Dear design office,

We sell daily-living aids through chemists, supermarkets and mail order. Many of our customers can't bend to the floor or climb to a shelf, and often their hands are weak. We want to add a reacher grabber: a light pole with a trigger handle at one end and gripping jaws at the other. We expect to sell 200,000 a year. It is a cheap product.

It should reach at least 600 mm beyond the user's fingers, yet fit a carton 950 mm long inside. It must weigh no more than 350 g. The jaws should open to at least 70 mm, so that a drinks can goes in, and they should also pick up a coin lying flat on a hard floor.

A 50 N squeeze must be enough to hold an 800 g item with the pole level. Closing the empty jaws should take no more than 15 N at the fingers, and they must open by themselves when the hand relaxes. Users need to grip things that lie flat and things that stand upright without twisting the wrist, and the tool must stay as they set it.

Expect a few dozen squeezes a day for three years, in kitchens, bathrooms and gardens, with wet hands at times. Some users will squeeze as hard as 130 N, and some will tug at a snagged item with 80 N along the pole. Neither may break the tool or pull it apart.

We mould plastics, including two-material parts, and we weld and assemble. Local firms do our extrusions, sheet metal, wire work, turning, die casting and plating, and we buy fasteners from the usual stockists.

Kind regards,
Product manager, daily-living aids

The designer's answer:

**What the hand gives and what the jaws need**

The 800 g item weighs about 8 N. Two soft faces hold it by friction. If I count on a friction of 0.5, each jaw must press with 8/(2 × 0.5) = 8 N. The squeeze for that is 50 N, which I take as centred 45 mm from the trigger's pivot. The worst squeeze is 130 N centred low on the trigger, 52 mm from the pivot. The other cases are an 8 N weight at the end of a long pole and an 80 N tug.

One moving jaw against a fixed one is simpler, and the same pull would grip about as hard. But the user would have to lay the fixed jaw against the item first, or the moving one would push it aside. Two jaws close on the pole's axis from both sides, so it's enough to aim the pole. I use two, each swinging 28°.

**A pull that survives turning**

The users want the jaws flat or upright. A joint next to the jaws would mean reaching along the pole each time, so the whole pole turns in the handle. Whatever runs through it must turn too.

A rigid rod would do if the trigger pulled it straight along the axis. With a lever arm of about 15 mm, the trigger's pivot would then sit 15 mm above the axis, at the skin of a barrel that is about 30 mm high. Otherwise the rod needs a second link. A 1.5 mm wire rope bends instead. It leaves the pole through a flared mouth of 30 mm radius, 40 times the rope's diameter across, and turns 15° to 19° down to the trigger. A ball on its front end turns in its seat, so the rope doesn't wind up.

The hook sits 11 mm ahead of the pivot and 11 mm below it. A swing of 33° draws 8.7 mm of cable, a mean arm of 15 mm. Another 12° is left before the trigger bottoms in the grip, worth about 3 mm of cable for stretch and tolerances, so I leave out an adjuster. A 12 mm arm would give a quarter more force, but it would need 41° and leave under 1 mm in reserve.

The cable's arm is shortest with the jaws open, 13.5 mm, and there the hard squeeze puts 130 × 52/13.5 = 500 N in the cable. The trigger, slider and jaws, all in 30% glass-filled nylon, must bear that load.

**Jaws on slotted arms**

The cable pulls one slider, which carries two 4 mm steel pins. Each pin works in a slot in one jaw's arm, so the jaws keep step. A rack with toothed sectors would also do this. For the same stroke and swing its radius is 8.65/0.489 = 17.7 mm throughout. The slot's effective arm grows from 15 mm open to 22 mm shut, so it gives about a fifth more force on small things, where grip is hardest to get.

At 50 N the cable carries 50 × 45/15.5 = 145 N. The return spring takes 15 N of that, and each pin gets 65 N. At the tip, 86.5 mm from the pivot, that is 65 × 22/86.5 = 16.5 N before friction. With friction of 0.2 in the drive I estimate 10.7 N on a 40 mm block, still to be tested.

The return spring is 0.9 mm wire, 10 mm outside, with 12 active coils: 0.72 N/mm. It is compressed 12 mm when fitted, for 9 N, and gives 15 N with the jaws shut. The front ends of the pins' tracks stop the slider.

The linings are soft TPE moulded over the jaws. They meet flat on the pole's axis, up to the foremost edge. From there the jaws' ends fall back by 5°, so that this edge reaches the floor first for a coin.

**A square pole in two bearings**

The pole has to carry twist as well as bending. A round tube would need a key at each end; a square one needs none. I choose extruded 6063-T6, 14 mm square with a 1 mm wall and 510 mm long, which weighs 68 g. Under 8 N it bends the tips down by about 7 mm. A 10 mm square tube would bend three times as much. At the collar, where 5 mm holes weaken it, the stress is 5.0 N·m × 7 mm/930 mm⁴ = 38 MPa, before any concentration at the hole's edge.

At the rear an acetal sleeve is pressed into the tube, and its flange turns between two walls of the handle. An acetal collar, tight on the tube, turns on the handle's nose and holds the two shells together there. The bearings span 56 mm. The cable's 500 N goes from the tube's end straight through the flange into the handle. An 80 N tug goes the other way, through two barbs 4 mm wide with a 0.7 mm catch: 80/(2 × 4 × 0.7) = 14 MPa.

Four notches in the flange and a sprung 5 mm ball give a click every 90°. The spring presses with 15 N. The notch's edge stands at 50°, so the ball holds about 15 × 1.2 × 8.5 = 150 N·mm before friction. Squeezing presses the flange on its wall and adds to that.

**Shapes that the moulds ask for**

At 200,000 a year moulds pay for themselves, so everything but the tube, the wire parts, the cable's ends and the standard parts is moulded.

- The head is two identical ABS shells from one mould, drawn straight, with pegs that enter the tube's holes. They are welded ultrasonically.
- The handle is two nylon shells with 2.2 mm walls and 1.8 mm TPE pads moulded on. One screw boss locates them in a round nest. The other three nests are slots that point at it and take up shrinkage.
- Trigger, slider and jaw each need one side core.
- Collar and sleeve are drawn along their axes, with slides for the sleeve's barbs.

The cable's ball and nipple are headed from brass wire and swaged on to length. The cable, four tapping screws, three semi-tubular rivets, two dowel pins and the detent ball are bought.

**Order of assembly**

1. Press the sleeve into the tube until it latches. Feed the finished cable through, ball first, and hook its nipple into the trigger.
2. Lay tube, trigger, ball and detent spring in the left shell. Close the handle, drive the screws and set the trigger's rivet.
3. Slide the collar down the tube until it snaps home. It has to come from the front, so the head goes on last.
4. Slip the return spring over the cable's ball and lay the cable sideways into the slider. Pin the jaws to it and lay everything in one head shell.
5. Weld on the second shell and set the jaw rivets.

**Check against the brief**

- Reach of 600 mm: met. From the shut tips to the trigger's finger hollows is about 695 mm, and a finger takes some 20 mm of that.
- Carton of 950 mm: met, at 820 mm overall.
- Mass of 350 g: met, at about 300 g.
- Opening of 70 mm: met as drawn, at 81 mm near the tips, but not yet shown at worst. A cable 0.5 mm short costs about 5 mm, and with the other tolerances I expect 74 mm at worst. Those of tube, head and handle must still be added up: about 1 mm in all along the cable uses up the margin.
- Coin: to be tested.
- Holding 800 g at 50 N: to be tested. It needs 8 N a jaw. I estimate 10.6 N at least, or 9.2 N if the drive's friction is 0.3.
- Closing at 15 N: to be tested. With the finger only 30 mm from the pivot it takes 15 × 15.5/30 = 8 N before friction.
- Opening by itself: to be tested. The return spring still pushes with 9 N at the open end, against friction and the trigger's weight.
- Flat and upright, staying as set: clicks at each quarter turn. Holding an off-centre load is to be tested; 800 g about 20 mm off the axis is the limit of the ball alone.
- 130 N squeeze and 80 N tug: not shown yet, to be tested. The barbs' 14 MPa is low for acetal, but the stresses in trigger, slider and jaws under 500 N must be worked out before release.
- Three years' use, and wet: to be tested. Nothing is sealed, and the springs are only phosphated, which won't keep rust off for long. They must change to stainless wire, with their forces worked out anew.
- Cheap: not costed.

Some weak spots stay open, and the buyer has yet to be asked about them. Play in the two bearings lets the tips move about 5 mm from side to side. With 800 g held level I expect up to 20 mm of sag in all, much of it from the handle. If the sleeve's plug sits loose, a tug draws the pole out by 0.5 mm until the barbs catch. At rest the hand must span about 65 mm from the back of the grip to the trigger at the upper finger, and 90 mm at the lower, which small hands should try; if they can't reach, the trigger must rest nearer the grip. And the welded head means that the cable can't be replaced.

design.py (build123d, millimetres) builds the pieces and their assembly, and ends with product, the parts list, where each made piece names the folder of its shop programs. Its other words: bodies: what moves as one, the first standing still; joins: how the copies of a body hold; joints: a tree, each at 0 in the pose drawn; holds_by: the pair that keeps a setting, or hand, or load; stops: copies that meet at the end of a range; loops: pins that close a linkage; couples: gears, screws, belts and cables; followers: pushed along until they touch; springs: their two ends; cables: drawn only; order: each copy with the way it comes from, and how far; show: about six seconds of the product at work; stands: false if it is held, hung or bolted down; set: formed after fitting; along: threaded on before the wire is fixed; carries: the load of its use; yearly: how many are made in a year; spec: the ratings, loads, sizes and flows of such a product; turn: leaves its place by turning.

FILE: design.py
"""Reacher grabber: a trigger draws a cable through the pole and shuts two lined jaws against a spring.
Pole and head turn in the handle and click in at each quarter turn."""
from functools import cache
from math import acos, atan2, cos, degrees, hypot, pi, radians, sin, sqrt, tan

from build123d import *


DRAFT, RIB_DRAFT = 1, 0.6
SHUT_OFF = 3  # the lean of edges along which a mould's halves shut on each other
SLOPE, RIB_SLOPE, SHUT_SLOPE = tan(radians(DRAFT)), tan(radians(RIB_DRAFT)), tan(radians(SHUT_OFF))
WALL, RIB = 2.2, 1.4
PLAY, SNUG, TIGHT = 0.2, 0.1, 0.06  # usual play, that on each side of a seat, and the interference of a moulding on the tube
RIVET_D, RIVET_HOLE, CLINCH = 3, 3.2, 2  # 3 mm semi-tubular rivets, and the length of tail that is rolled over
JOURNAL_BORE = 7  # the levers turn on hollow bosses, which the rivets draw together
CABLE_D, CABLE_SLOT = 1.5, 1.8  # 7 x 19 wire rope
END_D, END_BORE, NIPPLE_L, NIPPLE_EDGE = 6, 1.6, 6.2, 0.3  # the cable's ball and barrel nipple before they are swaged
JOURNAL_D, END_ROOM = JOURNAL_BORE - PLAY, END_D + PLAY

# Tube and head: x runs back from the jaws' pivots
TUBE_W, TUBE_R = 14, 2
TUBE_X, TUBE_L, TUBE_WALL, PEG_HOLE, PEGS_X = 79, 510, 1, 5, (90, 113)
HEAD_L, HEAD_H, HEAD_EDGE = 125, 20, 3.5
NECK_END, NECK, SHOULDER = Vector(HEAD_L + 1, 9.5), Vector(69, 10), Vector(8, 37)
PIVOT_Y, EAR_R, EAR_EDGE, MOUTH_R, MOUTH_ANGLE = 28, 6, 0.8, 45, 25
DOWEL_X, DOWEL_Y, DOWEL_D, DOWEL_L = 37, 12.6, 2, 3
DIRECTOR_H, DIRECTOR_ANGLE = 0.4, 90  # the ultrasonic weld's energy director
GUIDE_X, GUIDE_W, SEAT_L = (31, 50), 11.5, 1.5  # ribs round slider and spring, and the spring's seat
FLOOR, PEG_D = HEAD_H / 2 - WALL, PEG_HOLE - PLAY

# Jaw, about its pivot. A row is x, y of the lining's rim, y of the back, half height, depth of the lining's hollow
FINGER = [(-91, 16, 23.5, 3.5, -0.5), (-85, 14.5, 24.5, 9, -0.5), (-77, 14.5, 26, 12, 2), (-68, 15.5, 27.5, 13, 5),
          (-58, 17, 30, 13, 6.5), (-48, 19, 33, 12.5, 6.5), (-38, 19.5, 34.5, 12, 6.5), (-28, 17.5, 35, 11.5, 5.5),
          (-18, 12, 32.5, 11, 2.5), (-9, 4, 27, 11, -0.5), (0, 1.5, 19, 10.5, -1), (9, 2, 7.5, 10, -1)]
TIP_REACH, TIP_RELIEF = 86.5, 5  # of the shut jaws: their ends fall back by this angle from where the linings meet
BOND = [(-93, 19.5), (-72, 22.5), (-57, 25.5), (-42, 28.5), (-32, 27), (-22, 21), (-7.5, 4)]  # where the lining meets the jaw
KEY_FLOOR = [(-82, 20), (-70, 23.5), (-55, 27.5), (-38, 31), (-20, 29), (-8, 21.5), (3.5, 9)]  # slots that key the lining
KEY_Z, KEY_W, KEY_ANGLE = 3.2, 3.2, 20
RELIEF_X, RELIEF_Y = 3, 7  # parts the shoulder from the hub
ARM_T, ARM_R, RAIL, JAW_SWING = 5, 4.5, 7, 28  # the drive pin pulls on the rail behind the arm's slot

# Slider, about the middle between its pins, and return spring
PIN_X, PIN_Y, PIN_D, PIN_L = 6, 12, 4, 16  # ISO 2338 pins, captive between the shells' tracks
TRACK_WALL, OVERTRAVEL = 1.8, 1.2
EYE_R, SLIDER_H, SLIDER_WAIST, SLIDER_BACK = 5, 11.4, 14, 28
POCKET_X, SPIGOT_D, SPIGOT_L = 18, 7.4, 4
SPRING_D, SPRING_WIRE, SPRING_COILS, SPRING_FREE = 10, 0.9, 12, 55
SPRING_X = PIN_X + SLIDER_BACK
SPRING_L = TUBE_X - WALL - SPRING_X

# Collar, index sleeve and detent. The pole turns in two bearings: the collar on the handle's nose, and the sleeve's flange in the barrel
COLLAR_X, COLLAR_L, COLLAR_D, COLLAR_EDGE, SEAM = 532, 26, 29, 1.5, 0.4
COLLAR_END, NOSE_D, NOSE_BORE, NOSE_L = 3, 24.6, 20, 22
SNAP_AT, SNAP_W, SNAP_L, SNAP_T, BARB = 14, 4, 3.6, 1.5, 0.7
SLEEVE_L, SLEEVE_LAND, SLEEVE_PEG, LATCH_W, LATCH_T = 12, 8, 24, 9.5, 1.8
LATCH_D = 4  # the sleeve's barbs have room in their holes for the scatter of the tube's sawn length
SLEEVE_HOLE, BELL_R, BELL_L = 7.8, 30, 10  # the sleeve's mouth flares, and steers the cable to the trigger
FLANGE_D, FLANGE_T, DETENT_R, NOTCHES, NOTCH_DEEP = 23.5, 3.5, 8.5, 4, 0.9
GATE_FLAT = 0.6  # a flat on the flange's rim keeps the gate's scar off the bearing
BALL_D, BALL_ROOM = 5, 5.3  # 5 mm bearing ball
DETENT_D, DETENT_WIRE, DETENT_COILS, DETENT_FREE, DETENT_L = 4.8, 0.7, 8, 16.5, 13
TUBE_HOLES = [*[x - TUBE_X for x in (*PEGS_X, COLLAR_X + SNAP_AT)], TUBE_L - SLEEVE_PEG]

# Handle: x runs back from the collar, y up from the pole's axis, z to the left side
HANDLE_X = COLLAR_X + COLLAR_L
BARREL = [(0, -14.5, 14.5, 14.5), (19, -14.5, 15, 14.5), (38, -14.5, 15.5, 14.5), (56, -14.5, 15.5, 14.5),  # x, bottom, top, half width
          (73, -17, 15, 14.5), (88, -21, 13.5, 14.5), (101, -20, 11.5, 14), (112, -14, 9, 12), (120, -9, 6, 8.5), (125, -5, 3, 4.5), (127, -1.5, 0.5, 1.5)]
GRIP = [(-1, 84, 124, 9.5), (9, 83.5, 120.5, 12), (20, 85.5, 118.5, 12.5), (33, 89.5, 126.5, 13), (46, 94, 136.5, 13),  # depth, front, back, half width
        (60, 98.5, 145, 13), (73, 102.5, 152, 13), (83, 105.5, 156.5, 13), (88, 107, 161, 13), (92, 108.5, 168, 13.5), (96, 110.5, 172, 14), (101, 113, 172.5, 14.5)]
GRIP_H, BUTT_EDGE, GRIP_BLEND = 100, 2, 8
PAD_TOP, PAD_BOTTOM, PAD_FRONT, PAD_BACK = -2, -97.5, 90, 180
PAD = [(PAD_BACK, PAD_TOP, 0), (PAD_FRONT, PAD_TOP, 2.5), (121, -40, 120), (142, PAD_BOTTOM, 10), (PAD_BACK, PAD_BOTTOM, 0)]  # x, y, corner radius
PAD_T = 1.8  # the pad is a skin on each shell
SCREWS = [(41, 0.5), (85.5, 4), (116, -47), (130, -87)]
SCREW_D, SCREW_L, SCREW_PILOT, SCREW_HOLE, SCREW_SEAT = 2.9, 13, 2.3, 3.2, 4  # ST2.9 tapping screws
BOSS_D, BOSS_NEST, BOSS_SLIP = 6, 1.2, 0.5
RECESS_D, TRIGGER_GRIP = 6.5, 24
WINDOW = [(47, -8, 0), (60, -23.5, 0), (108, -GRIP_H, 0), (108, -53, 20), (90.5, -18, 10), (84.5, -8, 0)]  # the trigger swings out of the barrel into a groove of the grip
WINDOW_W, WINDOW_WALL = 13, 1.2  # the groove's floor is thinnest at the seam
FLANGE_X = TUBE_X + TUBE_L - HANDLE_X
DETENT_X = FLANGE_X + FLANGE_T + BALL_D / 2 - NOTCH_DEEP
DETENT_SEAT = DETENT_X + BALL_D / 2 + DETENT_L
LEDGE_Y = DETENT_R - BALL_ROOM / 2 - RIB  # the trigger rests against the underside of the detent's channel
BELL_AT, WRAP_R = Vector(FLANGE_X + FLANGE_T - BELL_L, -SLEEVE_HOLE / 2 - BELL_R), BELL_R + CABLE_D / 2

# Trigger, about its pivot
TRIGGER_AT, TRIGGER_W, TRIGGER_EDGE = Vector(69, 0), 12, 2.5
TRIGGER_SWING = 33  # shuts the jaws; 12 degrees more, or 3 mm of cable, are left for stretch and tolerances
HOOK, HOOD_R, CHANNEL_W, CHANNEL_X = Vector(-11, -11), 21.5, 7.5, 30  # the hood is round about the pivot, and keeps the window shut
TRIGGER = [(6.5, 6.5, 6), (-5, 6.5, 6), (-9, LEDGE_Y, 6), (-HOOD_R, LEDGE_Y, 3),  # x, y, corner radius
           (-HOOD_R, -HOOD_R * tan(pi / 8), HOOD_R), (-12, 12 - HOOD_R * sqrt(2), 6),
           (-12, -29, 15), (-18, -39, 20), (-18.5, -58, 8), (-28.5, -65, 6), (-25, -78.5, 5.5),
           (-7.5, -64, 18), (-10, -42, 12), (1, -31, 18), (3, -13, 10), (6.5, -4, 6)]
SEAT = [(HOOK.X - END_D / 2, HOOK.Y + side * END_ROOM / 2, END_D / 2) for side in (1, -1)]
CHANNEL = [(CHANNEL_X, 8, 0), (-18, 8, 0), (-18, -5, 2), (-7, -5.3, 1), (-7, -7.7, 1), *SEAT, (-7, -14.3, 0.5), (-7, -16.5, 1), (-9, -17, 1),
           (-9, -30, 15), (-15, -40, 17), (-15.5, -61, 9), (-23.5, -66, 3), (-22.5, -71.5, 2), (CHANNEL_X, -73, 0)]


def cable_wrap(swing):
    """How far the cable bends in the sleeve's mouth, and its length from the throat to the hook."""
    span = TRIGGER_AT + HOOK.rotate(Axis.Z, swing) - BELL_AT
    wrap = pi / 2 - atan2(span.Y, span.X) - acos(WRAP_R / span.length)
    return wrap, wrap * WRAP_R + sqrt(span.length**2 - WRAP_R**2)


# The trigger's swing gives the cable's stroke, and the stroke gives the slot in each jaw's arm
(WRAP, TAIL), (WRAP_SHUT, TAIL_SHUT) = cable_wrap(0), cable_wrap(TRIGGER_SWING)
STROKE, CABLE_OUT = TAIL_SHUT - TAIL, BELL_AT + (WRAP_R * sin(WRAP_SHUT), WRAP_R * cos(WRAP_SHUT))
SLOT_OPEN = Vector(PIN_X, PIN_Y - PIVOT_Y)
SLOT_SHUT = (SLOT_OPEN + (STROKE, 0)).rotate(Axis.Z, -JAW_SWING)
SLOT_WAY = (SLOT_SHUT - SLOT_OPEN).normalized()
UP, BACK = (Align.CENTER, Align.CENTER, Align.MIN), (Align.MIN, Align.CENTER)


def rounded(corners, grown=0):
    """An outline through (x, y, corner radius)."""
    with BuildSketch() as outline:
        with BuildLine():
            FilletPolyline([c[:2] for c in corners], radius=[c[2] for c in corners], close=True)
        make_face()
        if grown:
            offset(amount=grown, kind=Kind.INTERSECTION)
    return outline.sketch


def drafted(outline, height, angle=DRAFT):
    """An outline raised from z = 0, with sides that lean in."""
    with BuildPart() as body:
        extrude(outline, amount=height, dir=(0, 0, 1))
        draft(body.faces().filter_by(Plane.XY, reverse=True), Plane.XY, angle)
    return body.part


def arch(a, b, base, height, full):
    """A bow from a to b: half an ellipse if full is 1/3, squarer if it is more."""
    top = base + height * (1 + 1 / (3 * full))
    Bezier((a, base), (a, top), (b, top), (b, base), weights=[1, full, full, 1])


def post(d, start, end, mode=Mode.ADD):
    """A drafted boss or hole: d across at z = start, and wider toward z = end."""
    with Locations(Pos(0, 0, start) * Rot(180 * (end < start), 0, 0)):
        Cone(d / 2, d / 2 + abs(end - start) * RIB_SLOPE, abs(end - start), align=UP, mode=mode)


def rib(x0, x1, y0, y1, start, end, mode=Mode.ADD):
    """A drafted rib or slot: that rectangle at z = start, and wider toward z = end."""
    grow = abs(end - start) * RIB_SLOPE
    with Locations(Pos((x0 + x1) / 2, (y0 + y1) / 2, (start + end) / 2) * Rot(90 + 180 * (end < start), 0, 0)):
        Wedge(x1 - x0, abs(end - start), y1 - y0, -grow, -grow, x1 - x0 + grow, y1 - y0 + grow, mode=mode)


def rod(d, x0, x1, mode=Mode.ADD):
    """A round bar or bore along x."""
    with Locations(Plane.YZ.offset(x0)):
        Cylinder(d / 2, x1 - x0, align=UP, mode=mode)


def slit(reach):
    """The way by which the cable is laid into a seat at the origin: the cable leaves toward -z, and the slit is open toward +y."""
    with BuildPart() as way:
        with BuildSketch(Plane.XY.offset(-reach)):
            SlotCenterPoint((0, reach), (0, 0), CABLE_SLOT)
        extrude(amount=reach + END_D, taper=-RIB_DRAFT)
    return way.part


def beside(curve):
    """All that lies on the gripping side of a curve along the jaw."""
    way = Vector(-150, 0).rotate(Axis.Z, KEY_ANGLE)
    with BuildPart() as side:
        with BuildSketch():
            with BuildLine():
                Spline(curve)
                Polyline(curve[0], way + curve[0], way.rotate(Axis.Z, 2 * DRAFT) + curve[-1], curve[-1])
            make_face()
        extrude(amount=HEAD_H, both=True)
    return side.part


@cache
def lining_room():
    """Two tapered slots in the jaw, and all in front of its face."""
    reach = -BOND[0][0]
    with BuildPart() as room:
        with BuildSketch(Plane.YZ.rotated((0, 0, KEY_ANGLE)).offset(-reach)), Locations((0, KEY_Z), (0, -KEY_Z)):
            Rectangle(2 * reach, KEY_W + 2 * reach * RIB_SLOPE)
        extrude(amount=reach + 2 * EAR_R, taper=RIB_DRAFT)
        add(beside(KEY_FLOOR), mode=Mode.INTERSECT)
        add(beside(BOND))
    return room.part


def arm_outline():
    with BuildSketch() as arm:
        far, heel = SLOT_SHUT + SLOT_WAY * OVERTRAVEL, Vector(PIN_D / 2 + RAIL - ARM_R, 0)
        Polygon(-heel / 3, far, far + heel, SLOT_OPEN + heel, heel, align=None)
        offset(amount=ARM_R)
    return arm.sketch


@cache
def lined_jaw():
    """Jaw and lining as one body."""
    with BuildPart() as jaw:
        for x, rim, back, half, hollow in FINGER:
            lip, face = half * 5 / 6, rim - half / 6
            flank = [(lip, face), (0.7 * lip, face), (lip, face + 1.6 * hollow)]
            with BuildSketch(Plane.ZY.offset(-x)):
                with BuildLine():
                    arch(-half, half, rim, back - rim, 2)
                    TangentArc((half, rim), (lip, face), tangent=(0, -1))
                    Bezier(*flank, *[(-z, y) for z, y in flank[::-1]])
                    TangentArc((-lip, face), (-half, rim), tangent=(-1, 0))
                make_face()
        loft()
        # the linings meet flat on the pole's axis, right up to the foremost edge
        tip = Vector(-TIP_REACH, -PIVOT_Y).rotate(Axis.Z, -JAW_SWING)
        split(bisect_by=Plane(tip, z_dir=Vector(0, 1).rotate(Axis.Z, -JAW_SWING)))
        for side in (1, -1):  # end face, shoulder, recess for the head's ear, and relief
            split(bisect_by=Plane(tip, z_dir=Vector(1, 0, -side * SLOPE).rotate(Axis.Z, -JAW_SWING - TIP_RELIEF)))
            split(bisect_by=Plane((SHOULDER.X - PLAY, 0, 0), z_dir=(-1, 0, -side * SLOPE)))
            with BuildSketch(Plane.XY.offset(side * (FLOOR - PLAY))):
                SlotCenterPoint((EAR_R, 0), (0, 0), 2 * EAR_R + 4 * PLAY)
            extrude(amount=side * HEAD_H, mode=Mode.SUBTRACT)
            with BuildSketch(), Locations((RELIEF_X, 0)):
                RectangleRounded(2 * EAR_R, 2 * RELIEF_Y, 1, align=BACK)
            extrude(amount=side * HEAD_H, taper=-DRAFT, mode=Mode.SUBTRACT)
        with BuildSketch():
            Circle(EAR_R)
        extrude(amount=FLOOR - PLAY, both=True, taper=DRAFT)
        extrude(arm_outline(), amount=ARM_T / 2, both=True, taper=DRAFT)  # the slotted arm lies between the slider's cheeks
        with BuildSketch():
            near, far = SLOT_OPEN - SLOT_WAY * 2 * PLAY, SLOT_SHUT + SLOT_WAY * OVERTRAVEL
            SlotCenterPoint((near + far) / 2, far, PIN_D + PLAY)
        extrude(amount=ARM_T / 2, both=True, taper=-DRAFT, mode=Mode.SUBTRACT)
        for side in (1, -1):
            post(JOURNAL_BORE, 0, side * FLOOR, Mode.SUBTRACT)
    return jaw.part


def make_jaw():
    with BuildPart() as jaw:
        add(lined_jaw())
        add(lining_room(), mode=Mode.SUBTRACT)
    return jaw.part


def make_jaw_lining():
    with BuildPart() as lining:
        add(lined_jaw())
        add(lining_room(), mode=Mode.INTERSECT)
    return lining.part


def head_outline(inset):
    """The Y, run on past the ears."""
    with BuildSketch() as outline:
        with BuildLine():
            neck = Line(NECK_END, NECK)
            flare = TangentArc(NECK, SHOULDER, tangent=neck % 1)
            ahead = SHOULDER + 5 * EAR_R * (flare % 1)
            Polyline(SHOULDER, ahead, (ahead.X, 0))
            Line(NECK_END, (NECK_END.X, 0))
            mirror(about=Plane.XZ)
        make_face()
        if inset:
            offset(amount=-inset, kind=Kind.INTERSECTION)
    return outline.sketch


def head_body(inset=0):
    with BuildPart() as body:
        add(drafted(head_outline(inset), HEAD_H / 2 - inset))
        fillet(body.edges().group_by(Axis.Z)[-1].filter_by(Axis.Y, reverse=True), HEAD_EDGE - inset)
    return body.part


def head_room():
    """The chamber, the spring's seat, the cable's hole and the socket, which the weld shuts tight on the tube"""
    with BuildPart() as room:
        add(head_body(WALL))
        split(bisect_by=Plane((TUBE_X - WALL - SEAT_L, 0, 0), z_dir=(-1, 0, -SLOPE)))
        rod(GUIDE_W, SPRING_X, TUBE_X)
        split(bisect_by=Plane((TUBE_X - WALL, 0, GUIDE_W / 2), z_dir=(-1, 0, -SLOPE)))
        rod(2 * CABLE_D, SPRING_X, TUBE_X + 1)
        with BuildPart():
            with BuildSketch(Plane.YZ.offset(TUBE_X - 1)) as socket:
                Trapezoid(TUBE_W + TIGHT, (TUBE_W - TIGHT) / 2, 90 - RIB_DRAFT, align=(Align.CENTER, Align.MIN))
                fillet(socket.vertices().group_by(Axis.Y)[-1], TUBE_R)
            extrude(amount=HEAD_L - TUBE_X + 2)
            split(bisect_by=Plane((TUBE_X, 0, TUBE_W / 2), z_dir=(1, 0, -SLOPE)))
    return room.part


def energy_director():
    """A pointed ridge under one rim of the head, which melts into the flat rim of the other shell"""
    with BuildPart() as ridge:
        with BuildLine() as seam:
            neck = Line(NECK_END, NECK)
            TangentArc(NECK, SHOULDER, tangent=neck % 1)
        path = seam.wire().trim(0.02, 0.97)
        with BuildSketch(Plane(path @ 0, x_dir=(0, 0, -1), z_dir=path % 0)), Locations((0, WALL / 2)):
            half = DIRECTOR_H * tan(radians(DIRECTOR_ANGLE / 2))
            Polygon((0, -half), (DIRECTOR_H, 0), (0, half), align=None)
        sweep(path=path)
    return ridge.part


def head_ends():
    """All that lies between the mouth, ears and shoulders in front and the neck's end behind."""
    ear_r = EAR_R + FLOOR * (SHUT_SLOPE - SLOPE)  # at the floor, the ears are flush with the jaws' hubs
    ear_x, ear_y = -ear_r / tan(radians(45 - MOUTH_ANGLE / 2)), PIVOT_Y + ear_r
    side = [(ear_x, ear_y, ear_r), (SHOULDER.X, ear_y, 0), (SHOULDER.X, 2 * ear_y, 0), (HEAD_L, 2 * ear_y, 0)]
    mouth = (ear_x + ear_y * tan(radians(MOUTH_ANGLE)), 0, MOUTH_R)
    return drafted(rounded([*side[::-1], mouth, *[(x, -y, r) for x, y, r in side]]), HEAD_H / 2, SHUT_OFF)


def make_head_shell():
    track = PIN_D + STROKE + OVERTRAVEL
    with BuildPart() as shell:
        add(head_ends())
        fillet(shell.edges().group_by(Axis.Z)[-1], EAR_EDGE)
        add(head_body(), mode=Mode.INTERSECT)
        add(head_room(), mode=Mode.SUBTRACT)
        with Locations([(x, 0, TUBE_W / 2) for x in PEGS_X]):  # pegs in the tube's holes
            Cylinder(PEG_D / 2, 3 * TUBE_WALL)
        # the drive pins' tracks, whose ends are their stops, and ribs round slider and spring
        for wall, mode in ((TRACK_WALL, Mode.ADD), (0, Mode.SUBTRACT)):
            with BuildSketch(Plane.XY.offset(SLIDER_H / 2 + PLAY)), Locations([(PIN_X + (track - PIN_D) / 2, y) for y in (PIN_Y, -PIN_Y)]):
                SlotOverall(track + 2 * wall, PIN_D + PLAY + 2 * wall)
            extrude(amount=(PIN_L - SLIDER_H) / 2, mode=mode)
        for y in (GUIDE_W / 2, -GUIDE_W / 2 - RIB):
            rib(*GUIDE_X, y, y + RIB, PLAY, FLOOR + 1)
        rib(GUIDE_X[0], TUBE_X - WALL - 1, -RIB / 2, RIB / 2, (GUIDE_W + PLAY) / 2, FLOOR + 1)
        with Locations((0, PIVOT_Y), (0, -PIVOT_Y)):
            post(JOURNAL_D, 0, FLOOR + 1)
            post(RIVET_HOLE, HEAD_H / 2, 0, Mode.SUBTRACT)
        # dowel and weld ridge on one side meet socket and rim of the shell that is turned over
        with Locations((DOWEL_X, DOWEL_Y)):
            post(DOWEL_D + 2 * RIB, 0, FLOOR + PLAY)
            post(DOWEL_D, -DOWEL_L, 0)
        with Locations((DOWEL_X, -DOWEL_Y)):
            post(DOWEL_D + 2 * RIB, 0, FLOOR + PLAY)
            post(DOWEL_D + PLAY, 2 * DOWEL_L, 0, Mode.SUBTRACT)
        add(energy_director())
    return shell.part


def slider_pocket():
    """The gap for the jaws' arms between the cheeks, and the seat of the cable's ball behind it."""
    length = SLIDER_WAIST + 2 * EYE_R
    with BuildPart() as pocket:
        with BuildSketch(Plane.YZ.offset(SLIDER_WAIST)):
            Rectangle(2 * PIVOT_Y, ARM_T + PLAY)
        extrude(amount=-length, taper=-RIB_DRAFT)
        fillet(pocket.edges().filter_by(Axis.Y).group_by(Axis.X)[-1], 1)
        with Locations(Pos(POCKET_X, 0) * Rot(0, -90, 0)):
            Sphere(END_ROOM / 2, arc_size2=0, align=(Align.CENTER, Align.CENTER, Align.MAX))
            post(END_ROOM, 0, length)
        add(Pos(POCKET_X, 0) * Rot(0, -90, 0) * slit(SLIDER_BACK + SPIGOT_L - POCKET_X))
    return pocket.part


def make_slider():
    stem = (GUIDE_W - 2 * PLAY) / 2
    side = [(-EYE_R - 0.5, PIN_Y + EYE_R, EYE_R), (EYE_R - 1, PIN_Y + EYE_R, EYE_R), (SLIDER_WAIST - 1, stem, 3), (SLIDER_BACK, stem, 1)]
    with BuildPart() as slider:
        add(drafted(rounded([*side[::-1], (1 - EYE_R, 0, MOUTH_R), *[(x, -y, r) for x, y, r in side]]), SLIDER_H / 2))
        mirror(about=Plane.XY)
        rod(SPIGOT_D, POCKET_X, SLIDER_BACK + SPIGOT_L)  # centres the spring
        with Locations((0, PIN_Y), (0, -PIN_Y)):
            Hole((PIN_D + SNUG) / 2)
        add(slider_pocket(), mode=Mode.SUBTRACT)
    return slider.part


def make_tube():
    with BuildPart() as tube:
        with BuildSketch(Plane.YZ):
            RectangleRounded(TUBE_W, TUBE_W, TUBE_R)
            offset(amount=-TUBE_WALL, mode=Mode.SUBTRACT)
        extrude(amount=TUBE_L)
        with Locations([(x, 0) for x in TUBE_HOLES]):
            Hole(PEG_HOLE / 2)
    return tube.part

def snap_wedge(length, top):
    """The taper of the collar's fingers, from their roots on its end wall"""
    with BuildPart() as wedge:
        with BuildSketch(Plane.YZ), Locations((0, COLLAR_END)):
            Trapezoid(SNAP_W, top - COLLAR_END, 90 - SHUT_OFF, align=(Align.CENTER, Align.MIN))
        extrude(amount=length / 2, both=True)
    return wedge.part


def make_collar():
    face, catch, tip = TUBE_W / 2 + SNUG, SNAP_AT - SNAP_L / 2, SNAP_AT + SNAP_L / 2
    lean = (catch - COLLAR_END) * RIB_SLOPE
    with BuildPart() as collar:
        Cone(COLLAR_D / 2 - COLLAR_L * SLOPE, COLLAR_D / 2, COLLAR_L - SEAM, align=UP)
        fillet(collar.edges().sort_by(Axis.Z)[0], COLLAR_EDGE)
        chamfer(collar.edges().sort_by(Axis.Z)[-1], SEAM)
        with BuildSketch(Plane.XY.offset(COLLAR_L)):
            Circle((NOSE_D + PLAY) / 2)
        extrude(amount=COLLAR_END - COLLAR_L, taper=DRAFT, mode=Mode.SUBTRACT)
        with BuildSketch():  # tight on the tube, but for the fingers' roots
            RectangleRounded(TUBE_W - TIGHT, TUBE_W - TIGHT, TUBE_R - TIGHT / 2)
            Rectangle(2 * face, SNAP_W)
        extrude(amount=COLLAR_END, mode=Mode.SUBTRACT)
        with BuildPart():  # two fingers with ramped barbs click into the tube's holes
            with BuildSketch(Plane.XZ):
                Polygon((face, COLLAR_END), (face + SNAP_T + 2 * lean, COLLAR_END), (face + SNAP_T, tip), (face + lean, tip),
                        (face - BARB, catch + BARB), (face - BARB, catch), (face - lean, catch), align=None)
                mirror(about=Plane.YZ)
            extrude(amount=SNAP_W, both=True)
            add(snap_wedge(COLLAR_D, COLLAR_L), mode=Mode.INTERSECT)
    return collar.part


def make_index_sleeve():
    """A plug that is pressed into the tube's end and latches in its holes"""
    bore, throat, tip = TUBE_W - 2 * TUBE_WALL, SLEEVE_HOLE / 2, -SLEEVE_PEG - LATCH_D / 2 - 1
    face = bore / 2 - SNUG
    with BuildPart() as sleeve:
        with Locations((0, 0, -SLEEVE_PEG)):  # two fingers with ramped barbs
            rod(LATCH_D, face - LATCH_T / 2, bore / 2 + BARB)
        split(bisect_by=Plane((face - 2 * PLAY, 0, tip), z_dir=(-3, 0, 1)))
        with BuildSketch(Plane.XY.offset(-SLEEVE_L)), Locations((face - LATCH_T / 2, 0)):
            Rectangle(LATCH_T, LATCH_W)
        extrude(amount=tip + SLEEVE_L, taper=RIB_DRAFT)
        mirror(about=Plane.YZ)
        for start, end, taper in ((0, SLEEVE_LAND, 0), (SLEEVE_LAND, SLEEVE_L, 1.5 * DRAFT)):
            with BuildSketch(Plane.XY.offset(-start)):
                RectangleRounded(bore + TIGHT, bore + TIGHT, TUBE_R - TUBE_WALL + TIGHT / 2)
            extrude(amount=start - end, taper=taper)
        Cylinder(FLANGE_D / 2, FLANGE_T, align=UP)
        chamfer(sleeve.edges().sort_by(Axis.Z)[-1], 0.5)
        split(bisect_by=Plane((0, FLANGE_D / 2 - GATE_FLAT, 0), z_dir=(0, -1, -SLOPE)))
        with BuildSketch(Plane.XZ):
            with BuildLine():
                bell = TangentArc((throat, FLANGE_T - BELL_L), (throat + BELL_R - sqrt(BELL_R**2 - BELL_L**2), FLANGE_T), tangent=(0, 1))
                Polyline(bell @ 1, (0, FLANGE_T), (0, -SLEEVE_L), (throat + SNUG, -SLEEVE_L), bell @ 0)
            make_face()
        revolve(mode=Mode.SUBTRACT)
        with Locations((0, 0, DETENT_X - FLANGE_X)), PolarLocations(DETENT_R, NOTCHES):
            Sphere(BALL_D / 2, mode=Mode.SUBTRACT)
    return sleeve.part


def half_loft(plane, rows, full):
    with BuildPart() as body:
        for at, a, b, half in rows:
            with BuildSketch(plane.offset(at)):
                with BuildLine():
                    arch(a, b, 0, half, full)
                    Line((a, 0), (b, 0))
                make_face()
        loft()
    return body.part


@cache
def handle_body(inset=0):
    """The left half of barrel and grip, or of the room that lies so far inside them."""
    slim, length = 1 - 2 * inset / COLLAR_D, BARREL[-1][0]
    barrel = half_loft(Plane.YZ, [(x + inset * (1 - 2 * x / length), a * slim, b * slim, half * slim) for x, a, b, half in BARREL], 1 / 3)
    rakes = [hypot(1, (b[2] - a[2]) / (b[0] - a[0])) for a, b in zip([GRIP[0], *GRIP], [*GRIP[1:], GRIP[-1]])]
    grip = half_loft(Plane.XZ, [(depth, a + inset, b - inset * rake, half - inset) for (depth, a, b, half), rake in zip(GRIP, rakes)], 3)
    with BuildPart() as body:
        add([grip, barrel])
        split(bisect_by=Plane((0, min(inset, WALL) - GRIP_H, 0), z_dir=(0, 1, -SLOPE)))
        if not inset:  # the arches that leave the middle plane are, from the front: nose, throat and butt
            for k, radius in ((1, GRIP_BLEND), (-1, BUTT_EDGE)):
                fillet(body.edges().filter_by_position(Axis.Z, WALL, COLLAR_D).sort_by(Axis.X)[k], radius)
    return body.part


@cache
def pad_room(inset=0):
    """The recess that the pad fills; with an inset, what it takes from the room that lies so far inside."""
    with BuildPart() as room:
        add(drafted(rounded(PAD, inset), COLLAR_D / 2 + 1, -DRAFT))
        add(handle_body(inset + PAD_T), mode=Mode.SUBTRACT)
    return room.part


def trigger_window():
    return drafted(rounded(WINDOW), WINDOW_W / 2, SHUT_OFF)


def window_wall():
    """The groove's floor: it stops a hard squeeze and keeps the grip shut"""
    with BuildSketch() as strip:
        add(rounded(WINDOW, WINDOW_WALL))
        add(rounded(WINDOW, -WINDOW_W / 2 * SHUT_SLOPE), mode=Mode.SUBTRACT)
        with Locations(WINDOW[-1][:2]):
            Rectangle(GRIP_H, GRIP_H, align=(Align.MIN, Align.MAX), mode=Mode.INTERSECT)
    return drafted(strip.sketch, COLLAR_D / 2, -RIB_DRAFT)


def handle_half(boss_d):
    """What both shells share, as on the left one, in one body with its pad."""
    top, front, back = COLLAR_D / 2, FLANGE_X - SNUG, FLANGE_X + FLANGE_T + SNUG
    low, high = DETENT_R - BALL_ROOM / 2, DETENT_R + BALL_ROOM / 2
    with BuildPart() as half:
        add(handle_body())
        with BuildSketch():  # nose that the collar hoops and turns on
            Polygon((0, 0), (0, NOSE_D / 2), (-NOSE_L, NOSE_D / 2 - NOSE_L * SLOPE), (-NOSE_L, 0), align=None)
        revolve(axis=Axis.X, revolution_arc=180)
        with BuildPart(mode=Mode.SUBTRACT):
            add(handle_body(WALL))
            add(pad_room(WALL), mode=Mode.SUBTRACT)
        rod(NOSE_BORE, -COLLAR_L, 2 * WALL, Mode.SUBTRACT)
        with BuildPart():
            # the bearing of the sleeve's flange, with a wall on each side
            rib(front - WALL, back + WALL, -top, top, 0, top)
            with BuildPart(mode=Mode.SUBTRACT):
                rib(front, back, -top, top, FLANGE_D / 2 + PLAY, 0)
                rod(FLANGE_D + PLAY, 0, DETENT_SEAT, Mode.INTERSECT)
            rod(NOSE_BORE, 0, FLANGE_X, Mode.SUBTRACT)
            rib(FLANGE_X, DETENT_SEAT, low, high, BALL_ROOM / 2, -1, Mode.SUBTRACT)
            with Locations((0, CABLE_OUT.Y - CABLE_D / 2)):
                rod(3 * CABLE_D, FLANGE_X, DETENT_SEAT, Mode.SUBTRACT)
            # the detent's channel
            rib(back + 1, DETENT_SEAT + RIB, LEDGE_Y, low, 0, top)
            rib(back + 1, DETENT_SEAT + RIB, high, top, 0, top)
            rib(DETENT_SEAT, DETENT_SEAT + RIB, LEDGE_Y, top, 0, top)
            rib(back + 1, DETENT_SEAT + 1, DETENT_R - RIB / 2, DETENT_R + RIB / 2, BALL_ROOM / 2, top)
            add(window_wall())
            with Locations(SCREWS):  # screw bosses; ribs tie the first two to channel and floor
                post(boss_d, 0, top)
            for (x, y), end in zip(SCREWS, (LEDGE_Y + 1, WINDOW[-1][1] - 1)):
                rib(x - RIB / 2, x + RIB / 2, *sorted((y, end)), 0, top)
            with Locations(TRIGGER_AT):
                post(JOURNAL_D, 0, top)
                post(RECESS_D + 2 * RIB + 1, TRIGGER_W / 2 + PLAY, top)
            add(handle_body(WALL / 2), mode=Mode.INTERSECT)
        add(trigger_window(), mode=Mode.SUBTRACT)
        with Locations(TRIGGER_AT):
            post(RIVET_HOLE, TRIGGER_GRIP / 2, 0, Mode.SUBTRACT)
            post(RECESS_D, TRIGGER_GRIP / 2, COLLAR_D, Mode.SUBTRACT)
    return half.part


@cache
def left_half():
    with BuildPart() as half:
        add(handle_half(BOSS_D))
        with Locations(SCREWS):  # each boss nests in the right shell's
            Cylinder(BOSS_D / 2, 2 * BOSS_NEST)
            post(SCREW_PILOT, SCREW_L - SCREW_SEAT + 1, -BOSS_NEST, Mode.SUBTRACT)
    return half.part


@cache
def right_half():
    with BuildPart() as half:
        add(handle_half(RECESS_D + 2 * RIB))
        # the front boss locates the shells; the other nests and screw holes are slots that point at it and take up shrinkage
        front, *others = map(Vector, SCREWS)
        for width, depth in ((BOSS_D + PLAY, BOSS_NEST), (SCREW_HOLE, SCREW_L)):
            with BuildSketch():
                with Locations(front):
                    Circle(width / 2)
                for at in others:
                    SlotCenterPoint(at, at + (front - at).normalized() * BOSS_SLIP, width)
            extrude(amount=depth, mode=Mode.SUBTRACT)
        with Locations(SCREWS):
            post(RECESS_D, SCREW_SEAT, COLLAR_D, Mode.SUBTRACT)
        mirror(about=Plane.XY, mode=Mode.REPLACE)
    return half.part


def make_left_shell():
    with BuildPart() as shell:
        add(left_half())
        add(pad_room(), mode=Mode.SUBTRACT)
    return shell.part


def make_right_shell():
    with BuildPart() as shell:
        add(right_half())
        mirror(pad_room(), about=Plane.XY, mode=Mode.SUBTRACT)
    return shell.part


def make_left_grip_pad():
    with BuildPart() as pad:
        add(handle_body())
        add(pad_room(), mode=Mode.INTERSECT)
    return pad.part


def make_right_grip_pad():
    with BuildPart() as pad:
        mirror(make_left_grip_pad(), about=Plane.XY)
    return pad.part


def trigger_channel():
    """The trigger is hollow from behind. The cable drops into a slit in its hood, and draws the nipple into a seat where it swivels"""
    with BuildPart() as channel:
        with BuildSketch(Plane.YZ.offset(CHANNEL_X)):
            Rectangle(2 * GRIP_H, CHANNEL_W)
        extrude(amount=-2 * CHANNEL_X, taper=RIB_DRAFT)
        extrude(rounded(CHANNEL), amount=TRIGGER_W, both=True, mode=Mode.INTERSECT)
        add(Pos(HOOK) * Rot(0, 90, 0) * slit(2 * END_D))
    return channel.part


def make_trigger():
    with BuildPart() as trigger:
        add(drafted(rounded(TRIGGER), TRIGGER_W / 2))
        fillet(trigger.faces().sort_by(Axis.Z)[-1].edges(), TRIGGER_EDGE)
        post(JOURNAL_BORE, 0, TRIGGER_W, Mode.SUBTRACT)
        mirror(about=Plane.XY)
        add(trigger_channel(), mode=Mode.SUBTRACT)
    return trigger.part


def make_cable_end():
    with BuildPart() as end:
        Sphere(END_D / 2)
        Hole(END_BORE / 2)
    return end.part


def make_cable_nipple():
    with BuildPart() as nipple:
        Cylinder(END_D / 2, NIPPLE_L)
        chamfer(nipple.edges().filter_by(GeomType.CIRCLE), NIPPLE_EDGE)
        rod(END_BORE, -END_D, END_D, Mode.SUBTRACT)
    return nipple.part


def coil(outer, wire, length):
    with BuildPart() as spring:
        Cylinder(outer / 2, length, align=UP)
        Hole(outer / 2 - wire)
    return spring.part


def make_return_spring():
    return coil(SPRING_D, SPRING_WIRE, SPRING_L)


def make_detent_spring():
    return coil(DETENT_D, DETENT_WIRE, DETENT_L)


def make_detent_ball():
    with BuildPart() as ball:
        Sphere(BALL_D / 2)
    return ball.part


def make_pin(d, length):
    with BuildPart() as pin:
        Cylinder(d / 2, length, align=UP)
        chamfer(pin.edges().filter_by(GeomType.CIRCLE), d / 10)
    return pin.part


def make_rivet(grip, head_d=6, head_h=1.5, bore=2.1, roll_d=4.8):
    """Semi-tubular, as set: the hollow tail is rolled over, and the shank doesn't swell in the plastic."""
    with BuildPart() as rivet:
        with BuildSketch(Plane.XZ):
            with BuildLine():
                TangentArc((0, head_h), (head_d / 2, 0), tangent=(1, 0))
                Polyline((head_d / 2, 0), (RIVET_D / 2, 0), (RIVET_D / 2, -grip), (roll_d / 2, -grip))
                TangentArc((roll_d / 2, -grip), (bore / 2, -grip), tangent=(0, -1))
                Polyline((bore / 2, -grip), (bore / 2, CLINCH / 2 - grip), (0, CLINCH - grip), (0, head_h))
            make_face()
        revolve()
    return rivet.part


def make_screw(head_d=5.5, head_h=2.4, point=2.3):
    """Pan head with a cross recess"""
    with BuildPart() as screw:
        with BuildSketch(Plane.XZ):
            add(rounded([(0, -SCREW_L, 0), (0.3, -SCREW_L, 0), (SCREW_D / 2, point - SCREW_L, 0), (SCREW_D / 2, 0, 0),
                         (head_d / 2, 0, 0), (head_d / 2, head_h, head_h / 2), (0, head_h, 0)]))
        revolve()
        with BuildSketch(Plane.XY.offset(head_h)):
            Rectangle(3, 0.7)
            Rectangle(0.7, 3)
        extrude(amount=-1.5, mode=Mode.SUBTRACT)
    return screw.part


ALONG, OVER = Rot(0, 90, 0), Rot(180, 0, 0)
POLE = Pos(0, 0, GRIP_H)
SIDES = (POLE, POLE * OVER)
HANDLE = POLE * Pos(HANDLE_X, 0, 0) * Rot(90, 0, 0)
FRONT_BALL = PIN_X + POCKET_X + PLAY / 2

if __name__ == "__main__":
    jaw, lining, head_shell = make_jaw(), make_jaw_lining(), make_head_shell()
    jaw_rivet, drive_pin, screw = make_rivet(HEAD_H), make_pin(PIN_D, PIN_L), make_screw()
    assembly = Compound(children=[
        HANDLE * make_left_shell(),  # Left shell-1
        HANDLE * make_right_shell(),  # Right shell-1
        HANDLE * make_left_grip_pad(),  # Left grip pad-1
        HANDLE * make_right_grip_pad(),  # Right grip pad-1
        *[HANDLE * Pos(x, y, -SCREW_SEAT) * OVER * screw for x, y in SCREWS],  # Screw
        HANDLE * Pos(TRIGGER_AT) * make_trigger(),  # Trigger-1
        HANDLE * Pos(TRIGGER_AT + (0, 0, TRIGGER_GRIP / 2)) * make_rivet(TRIGGER_GRIP),  # Trigger rivet-1
        HANDLE * Pos(DETENT_X, DETENT_R) * make_detent_ball(),  # Detent ball-1
        HANDLE * Pos(DETENT_SEAT - DETENT_L, DETENT_R) * ALONG * make_detent_spring(),  # Detent spring-1
        POLE * Pos(TUBE_X, 0) * make_tube(),  # Tube-1
        POLE * Pos(COLLAR_X, 0) * ALONG * make_collar(),  # Collar-1
        POLE * Pos(TUBE_X + TUBE_L, 0) * ALONG * make_index_sleeve(),  # Index sleeve-1
        *[side * head_shell for side in SIDES],  # Head shell
        *[side * Pos(0, PIVOT_Y) * jaw for side in SIDES],  # Jaw
        *[side * Pos(0, PIVOT_Y) * lining for side in SIDES],  # Jaw lining
        *[POLE * Pos(0, y, HEAD_H / 2) * jaw_rivet for y in (PIVOT_Y, -PIVOT_Y)],  # Jaw rivet
        POLE * Pos(PIN_X, 0) * make_slider(),  # Slider-1
        *[side * Pos(PIN_X, PIN_Y, -PIN_L / 2) * drive_pin for side in SIDES],  # Drive pin
        POLE * Pos(SPRING_X, 0) * ALONG * make_return_spring(),  # Return spring-1
        POLE * Pos(FRONT_BALL, 0) * ALONG * make_cable_end(),  # Cable end-1
        HANDLE * Pos(TRIGGER_AT + HOOK) * Rot(0, 0, -degrees(WRAP)) * make_cable_nipple(),  # Cable nipple-1
    ])


def on_pole(x, y=0):
    return [x, y, GRIP_H]


def on_handle(point):
    return list((HANDLE * Pos(point)).position)


AHEAD, REAR, LEFT, RIGHT, ABOVE, BELOW = [-1, 0, 0], [1, 0, 0], [0, -1, 0], [0, 1, 0], [0, 0, 1], [0, 0, -1]
TO_HOOK = [cos(WRAP), 0, -sin(WRAP)]
BLACK, BLUE, NATURAL = "black plastic", "#0a46e1 plastic", "white plastic"
MADE = {"Left shell": ("PA6-GF30", BLACK), "Right shell": ("PA6-GF30", BLACK), "Left grip pad": ("TPE", BLUE), "Right grip pad": ("TPE", BLUE),
        "Trigger": ("PA6-GF30", BLACK), "Index sleeve": ("acetal (POM)", NATURAL), "Collar": ("acetal (POM)", BLACK),
        "Tube": ("aluminium 6063-T6", "aluminium"), "Head shell": ("ABS", BLACK), "Jaw": ("PA6-GF30", BLACK), "Jaw lining": ("TPE", BLUE),
        "Slider": ("PA6-GF30", BLACK), "Cable end": ("brass C260", "brass"), "Cable nipple": ("brass C260", "brass"),
        "Return spring": ("spring steel", "phosphated steel"), "Detent spring": ("spring steel", "phosphated steel")}
SQUEEZE = [{"move": {"squeeze": TRIGGER_SWING}, "seconds": 1}, {"move": {"squeeze": 0}, "seconds": 0.8}]

product = {
    "name": "Reacher grabber",
    "yearly": 200000,
    "pieces": {
        **{name: {"folder": name.lower().replace(" ", "_"), "material": material, "finish": finish} for name, (material, finish) in MADE.items()},
        "Screw": {"bought": f"TAPPING {SCREW_D}x{SCREW_L}"},
        "Trigger rivet": {"bought": f"semi-tubular rivet {RIVET_D} x {TRIGGER_GRIP + CLINCH}", "material": "steel", "finish": "blackened steel", "set": True},
        "Jaw rivet": {"bought": f"semi-tubular rivet {RIVET_D} x {HEAD_H + CLINCH}", "material": "steel", "finish": "zinc steel", "set": True},
        "Drive pin": {"bought": f"ISO2338 {PIN_D}x{PIN_L}"},
        "Detent ball": {"bought": f"BALL {BALL_D}"},
    },
    "bodies": {
        "handle": ["Left shell-1", "Right shell-1", "Left grip pad-1", "Right grip pad-1"],
        "pole": ["Tube-1", "Collar-1", "Index sleeve-1", "Head shell-1", "Head shell-2", "Jaw rivet-1", "Jaw rivet-2", "Return spring-1"],
        "trigger": ["Trigger-1", "Cable nipple-1"],  # the nipple swivels in its seat and follows the cable
        "detent": ["Detent ball-1"],
        "slider": ["Slider-1", "Drive pin-1", "Drive pin-2", "Cable end-1"],  # pins and ball are captive in the slider, but free to turn
        "right jaw": ["Jaw-1", "Jaw lining-1"],
        "left jaw": ["Jaw-2", "Jaw lining-2"],
    },
    "joins": [["Jaw lining-1", "Jaw-1", "overmould"], ["Jaw lining-2", "Jaw-2", "overmould"], ["Head shell-1", "Head shell-2", "weld"],
              ["Left grip pad-1", "Left shell-1", "overmould"], ["Right grip pad-1", "Right shell-1", "overmould"],
              *[[name, "Tube-1", how] for name in ("Collar-1", "Index sleeve-1") for how in ("press", "snap")],
              ["Trigger rivet-1", "Right shell-1", "stake"], ["Jaw rivet-1", "Head shell-2", "stake"], ["Jaw rivet-2", "Head shell-2", "stake"]],
    "joints": [
        {"name": "squeeze", "type": "hinge", "on": "handle", "moves": "trigger", "at": on_handle(TRIGGER_AT), "axis": LEFT, "range": [0, TRIGGER_SWING], "holds_by": "hand"},
        {"name": "turn", "type": "hinge", "on": "handle", "moves": "pole", "at": on_pole(HANDLE_X), "axis": REAR, "holds_by": ["Detent ball-1", "Index sleeve-1"]},
        {"name": "click", "type": "slide", "on": "handle", "moves": "detent", "at": on_handle((DETENT_X, DETENT_R)), "axis": REAR, "range": [0, NOTCH_DEEP]},
        {"name": "pull", "type": "slide", "on": "pole", "moves": "slider", "at": on_pole(PIN_X), "axis": REAR, "range": [0, STROKE]},
        {"name": "right jaw", "type": "hinge", "on": "pole", "moves": "right jaw", "at": on_pole(0, PIVOT_Y), "axis": ABOVE},
        {"name": "left jaw", "type": "hinge", "on": "pole", "moves": "left jaw", "at": on_pole(0, -PIVOT_Y), "axis": BELOW},
    ],
    "couples": [{"follows": "pull", "drive": "squeeze", "ratio": STROKE / TRIGGER_SWING, "cable": True}],  # the ratio rises along the stroke
    "loops": [{"between": [name, "slider"], "type": "slot", "at": on_pole(PIN_X, side * PIN_Y), "axis": ABOVE, "along": [SLOT_WAY.X, side * SLOT_WAY.Y, 0]}
              for name, side in (("right jaw", 1), ("left jaw", -1))],
    "followers": [{"joint": "click", "between": ["Detent ball-1", "Index sleeve-1"], "toward": -1}],
    "stops": [{"joint": "squeeze", "at": 0, "between": ["Trigger-1", "Left shell-1"]},
              {"joint": "squeeze", "at": TRIGGER_SWING, "between": ["Jaw lining-1", "Jaw lining-2"]}],  # a hard squeeze springs on to the grip
    "springs": [{"copy": "Return spring-1", "from": ["slider", on_pole(SPRING_X)], "to": ["pole", on_pole(SPRING_X + SPRING_L)]},
                {"copy": "Detent spring-1", "from": ["detent", on_handle((DETENT_SEAT - DETENT_L, DETENT_R))], "to": ["handle", on_handle((DETENT_SEAT, DETENT_R))]}],

    # ball and nipple are swaged on, to length within 0.5, and proof-loaded before assembly
    "cables": [{"d": CABLE_D, "finish": "zinc steel", "through": [
        ["slider", on_pole(FRONT_BALL), REAR],
        ["pole", on_pole(TUBE_X), REAR],
        ["handle", on_handle(BELL_AT + (0, WRAP_R)), REAR],
        ["handle", on_handle(CABLE_OUT), TO_HOOK],
        ["trigger", on_handle(TRIGGER_AT + HOOK), TO_HOOK]]}],
    "order": [
        {"put": ["Left shell-1"]},
        {"put": ["Left grip pad-1"], "from": LEFT, "travel": 30},  # pads and linings are moulded in place
        {"group": "pole", "steps": [{"put": ["Tube-1"]}, {"put": ["Index sleeve-1"], "from": REAR, "travel": 40}]},
        {"put": ["@pole"], "from": RIGHT, "travel": 40},
        # the finished cable is fed through tube and sleeve, and hooked into the trigger
        {"group": "trigger", "steps": [{"put": ["Trigger-1"]}, {"put": ["Cable nipple-1"], "from": REAR, "travel": 30}]},
        {"put": ["@trigger"], "from": RIGHT, "travel": 40},
        {"put": ["Detent ball-1"], "path": [[3, 0, 0], [0, 30, 0]]},
        {"put": ["Detent spring-1"], "from": RIGHT, "travel": 30},
        {"group": "right shell", "steps": [{"put": ["Right shell-1"]}, {"put": ["Right grip pad-1"], "from": RIGHT, "travel": 30}]},
        {"put": ["@right shell"], "from": RIGHT, "travel": 40},
        {"put": [f"Screw-{k + 1}" for k in range(len(SCREWS))], "from": RIGHT, "travel": 30},
        {"put": ["Trigger rivet-1"], "from": LEFT, "travel": 40},
        {"put": ["Collar-1"], "from": AHEAD, "travel": TUBE_L},
        {"put": ["Head shell-2"], "from": BELOW, "travel": 30},
        {"group": "left jaw", "steps": [{"put": ["Jaw-2"]}, {"put": ["Jaw lining-2"], "from": RIGHT, "travel": 30}]},
        {"group": "right jaw", "steps": [{"put": ["Jaw-1"]}, {"put": ["Jaw lining-1"], "from": LEFT, "travel": 30}]},
        # the spring goes over the cable's front ball, and the cable sideways into the slider's slit
        {"group": "jaws", "steps": [{"put": ["Slider-1"]}, {"put": ["Cable end-1"], "from": AHEAD, "travel": 30},
                                    {"put": ["Return spring-1"], "from": REAR, "travel": 20},
                                    {"put": ["@left jaw"], "from": AHEAD, "travel": 30}, {"put": ["@right jaw"], "from": AHEAD, "travel": 30},
                                    {"put": ["Drive pin-1", "Drive pin-2"], "from": ABOVE, "travel": 30}]},
        {"put": ["@jaws"], "from": ABOVE, "travel": 40},
        {"put": ["Head shell-1"], "from": ABOVE, "travel": 40},
        {"put": ["Jaw rivet-1", "Jaw rivet-2"], "from": ABOVE, "travel": 40},
    ],
    "show": [*SQUEEZE, {"move": {"turn": 360 / NOTCHES}, "seconds": 1.2}, *SQUEEZE, {"move": {"turn": 0}, "seconds": 1.2}],
    "stands": False,
    "carries": [{"on": ["Jaw lining-1", "Jaw lining-2"], "newtons": 10},
                {"on": ["Jaw lining-1", "Jaw lining-2"], "newtons": 23, "way": AHEAD}],
    "spec": {"size": [820, None, None], "grams": 300,
             "work": [{"drive": "squeeze", "by": "hand", "out": "right jaw", "travel": JAW_SWING, "newtons": 850}],  # 10 N at the tip
             "loads": [{"joint": "squeeze", "newtons": 150}, {"on": "Tube-1", "newtons": 100, "way": AHEAD}]},
}
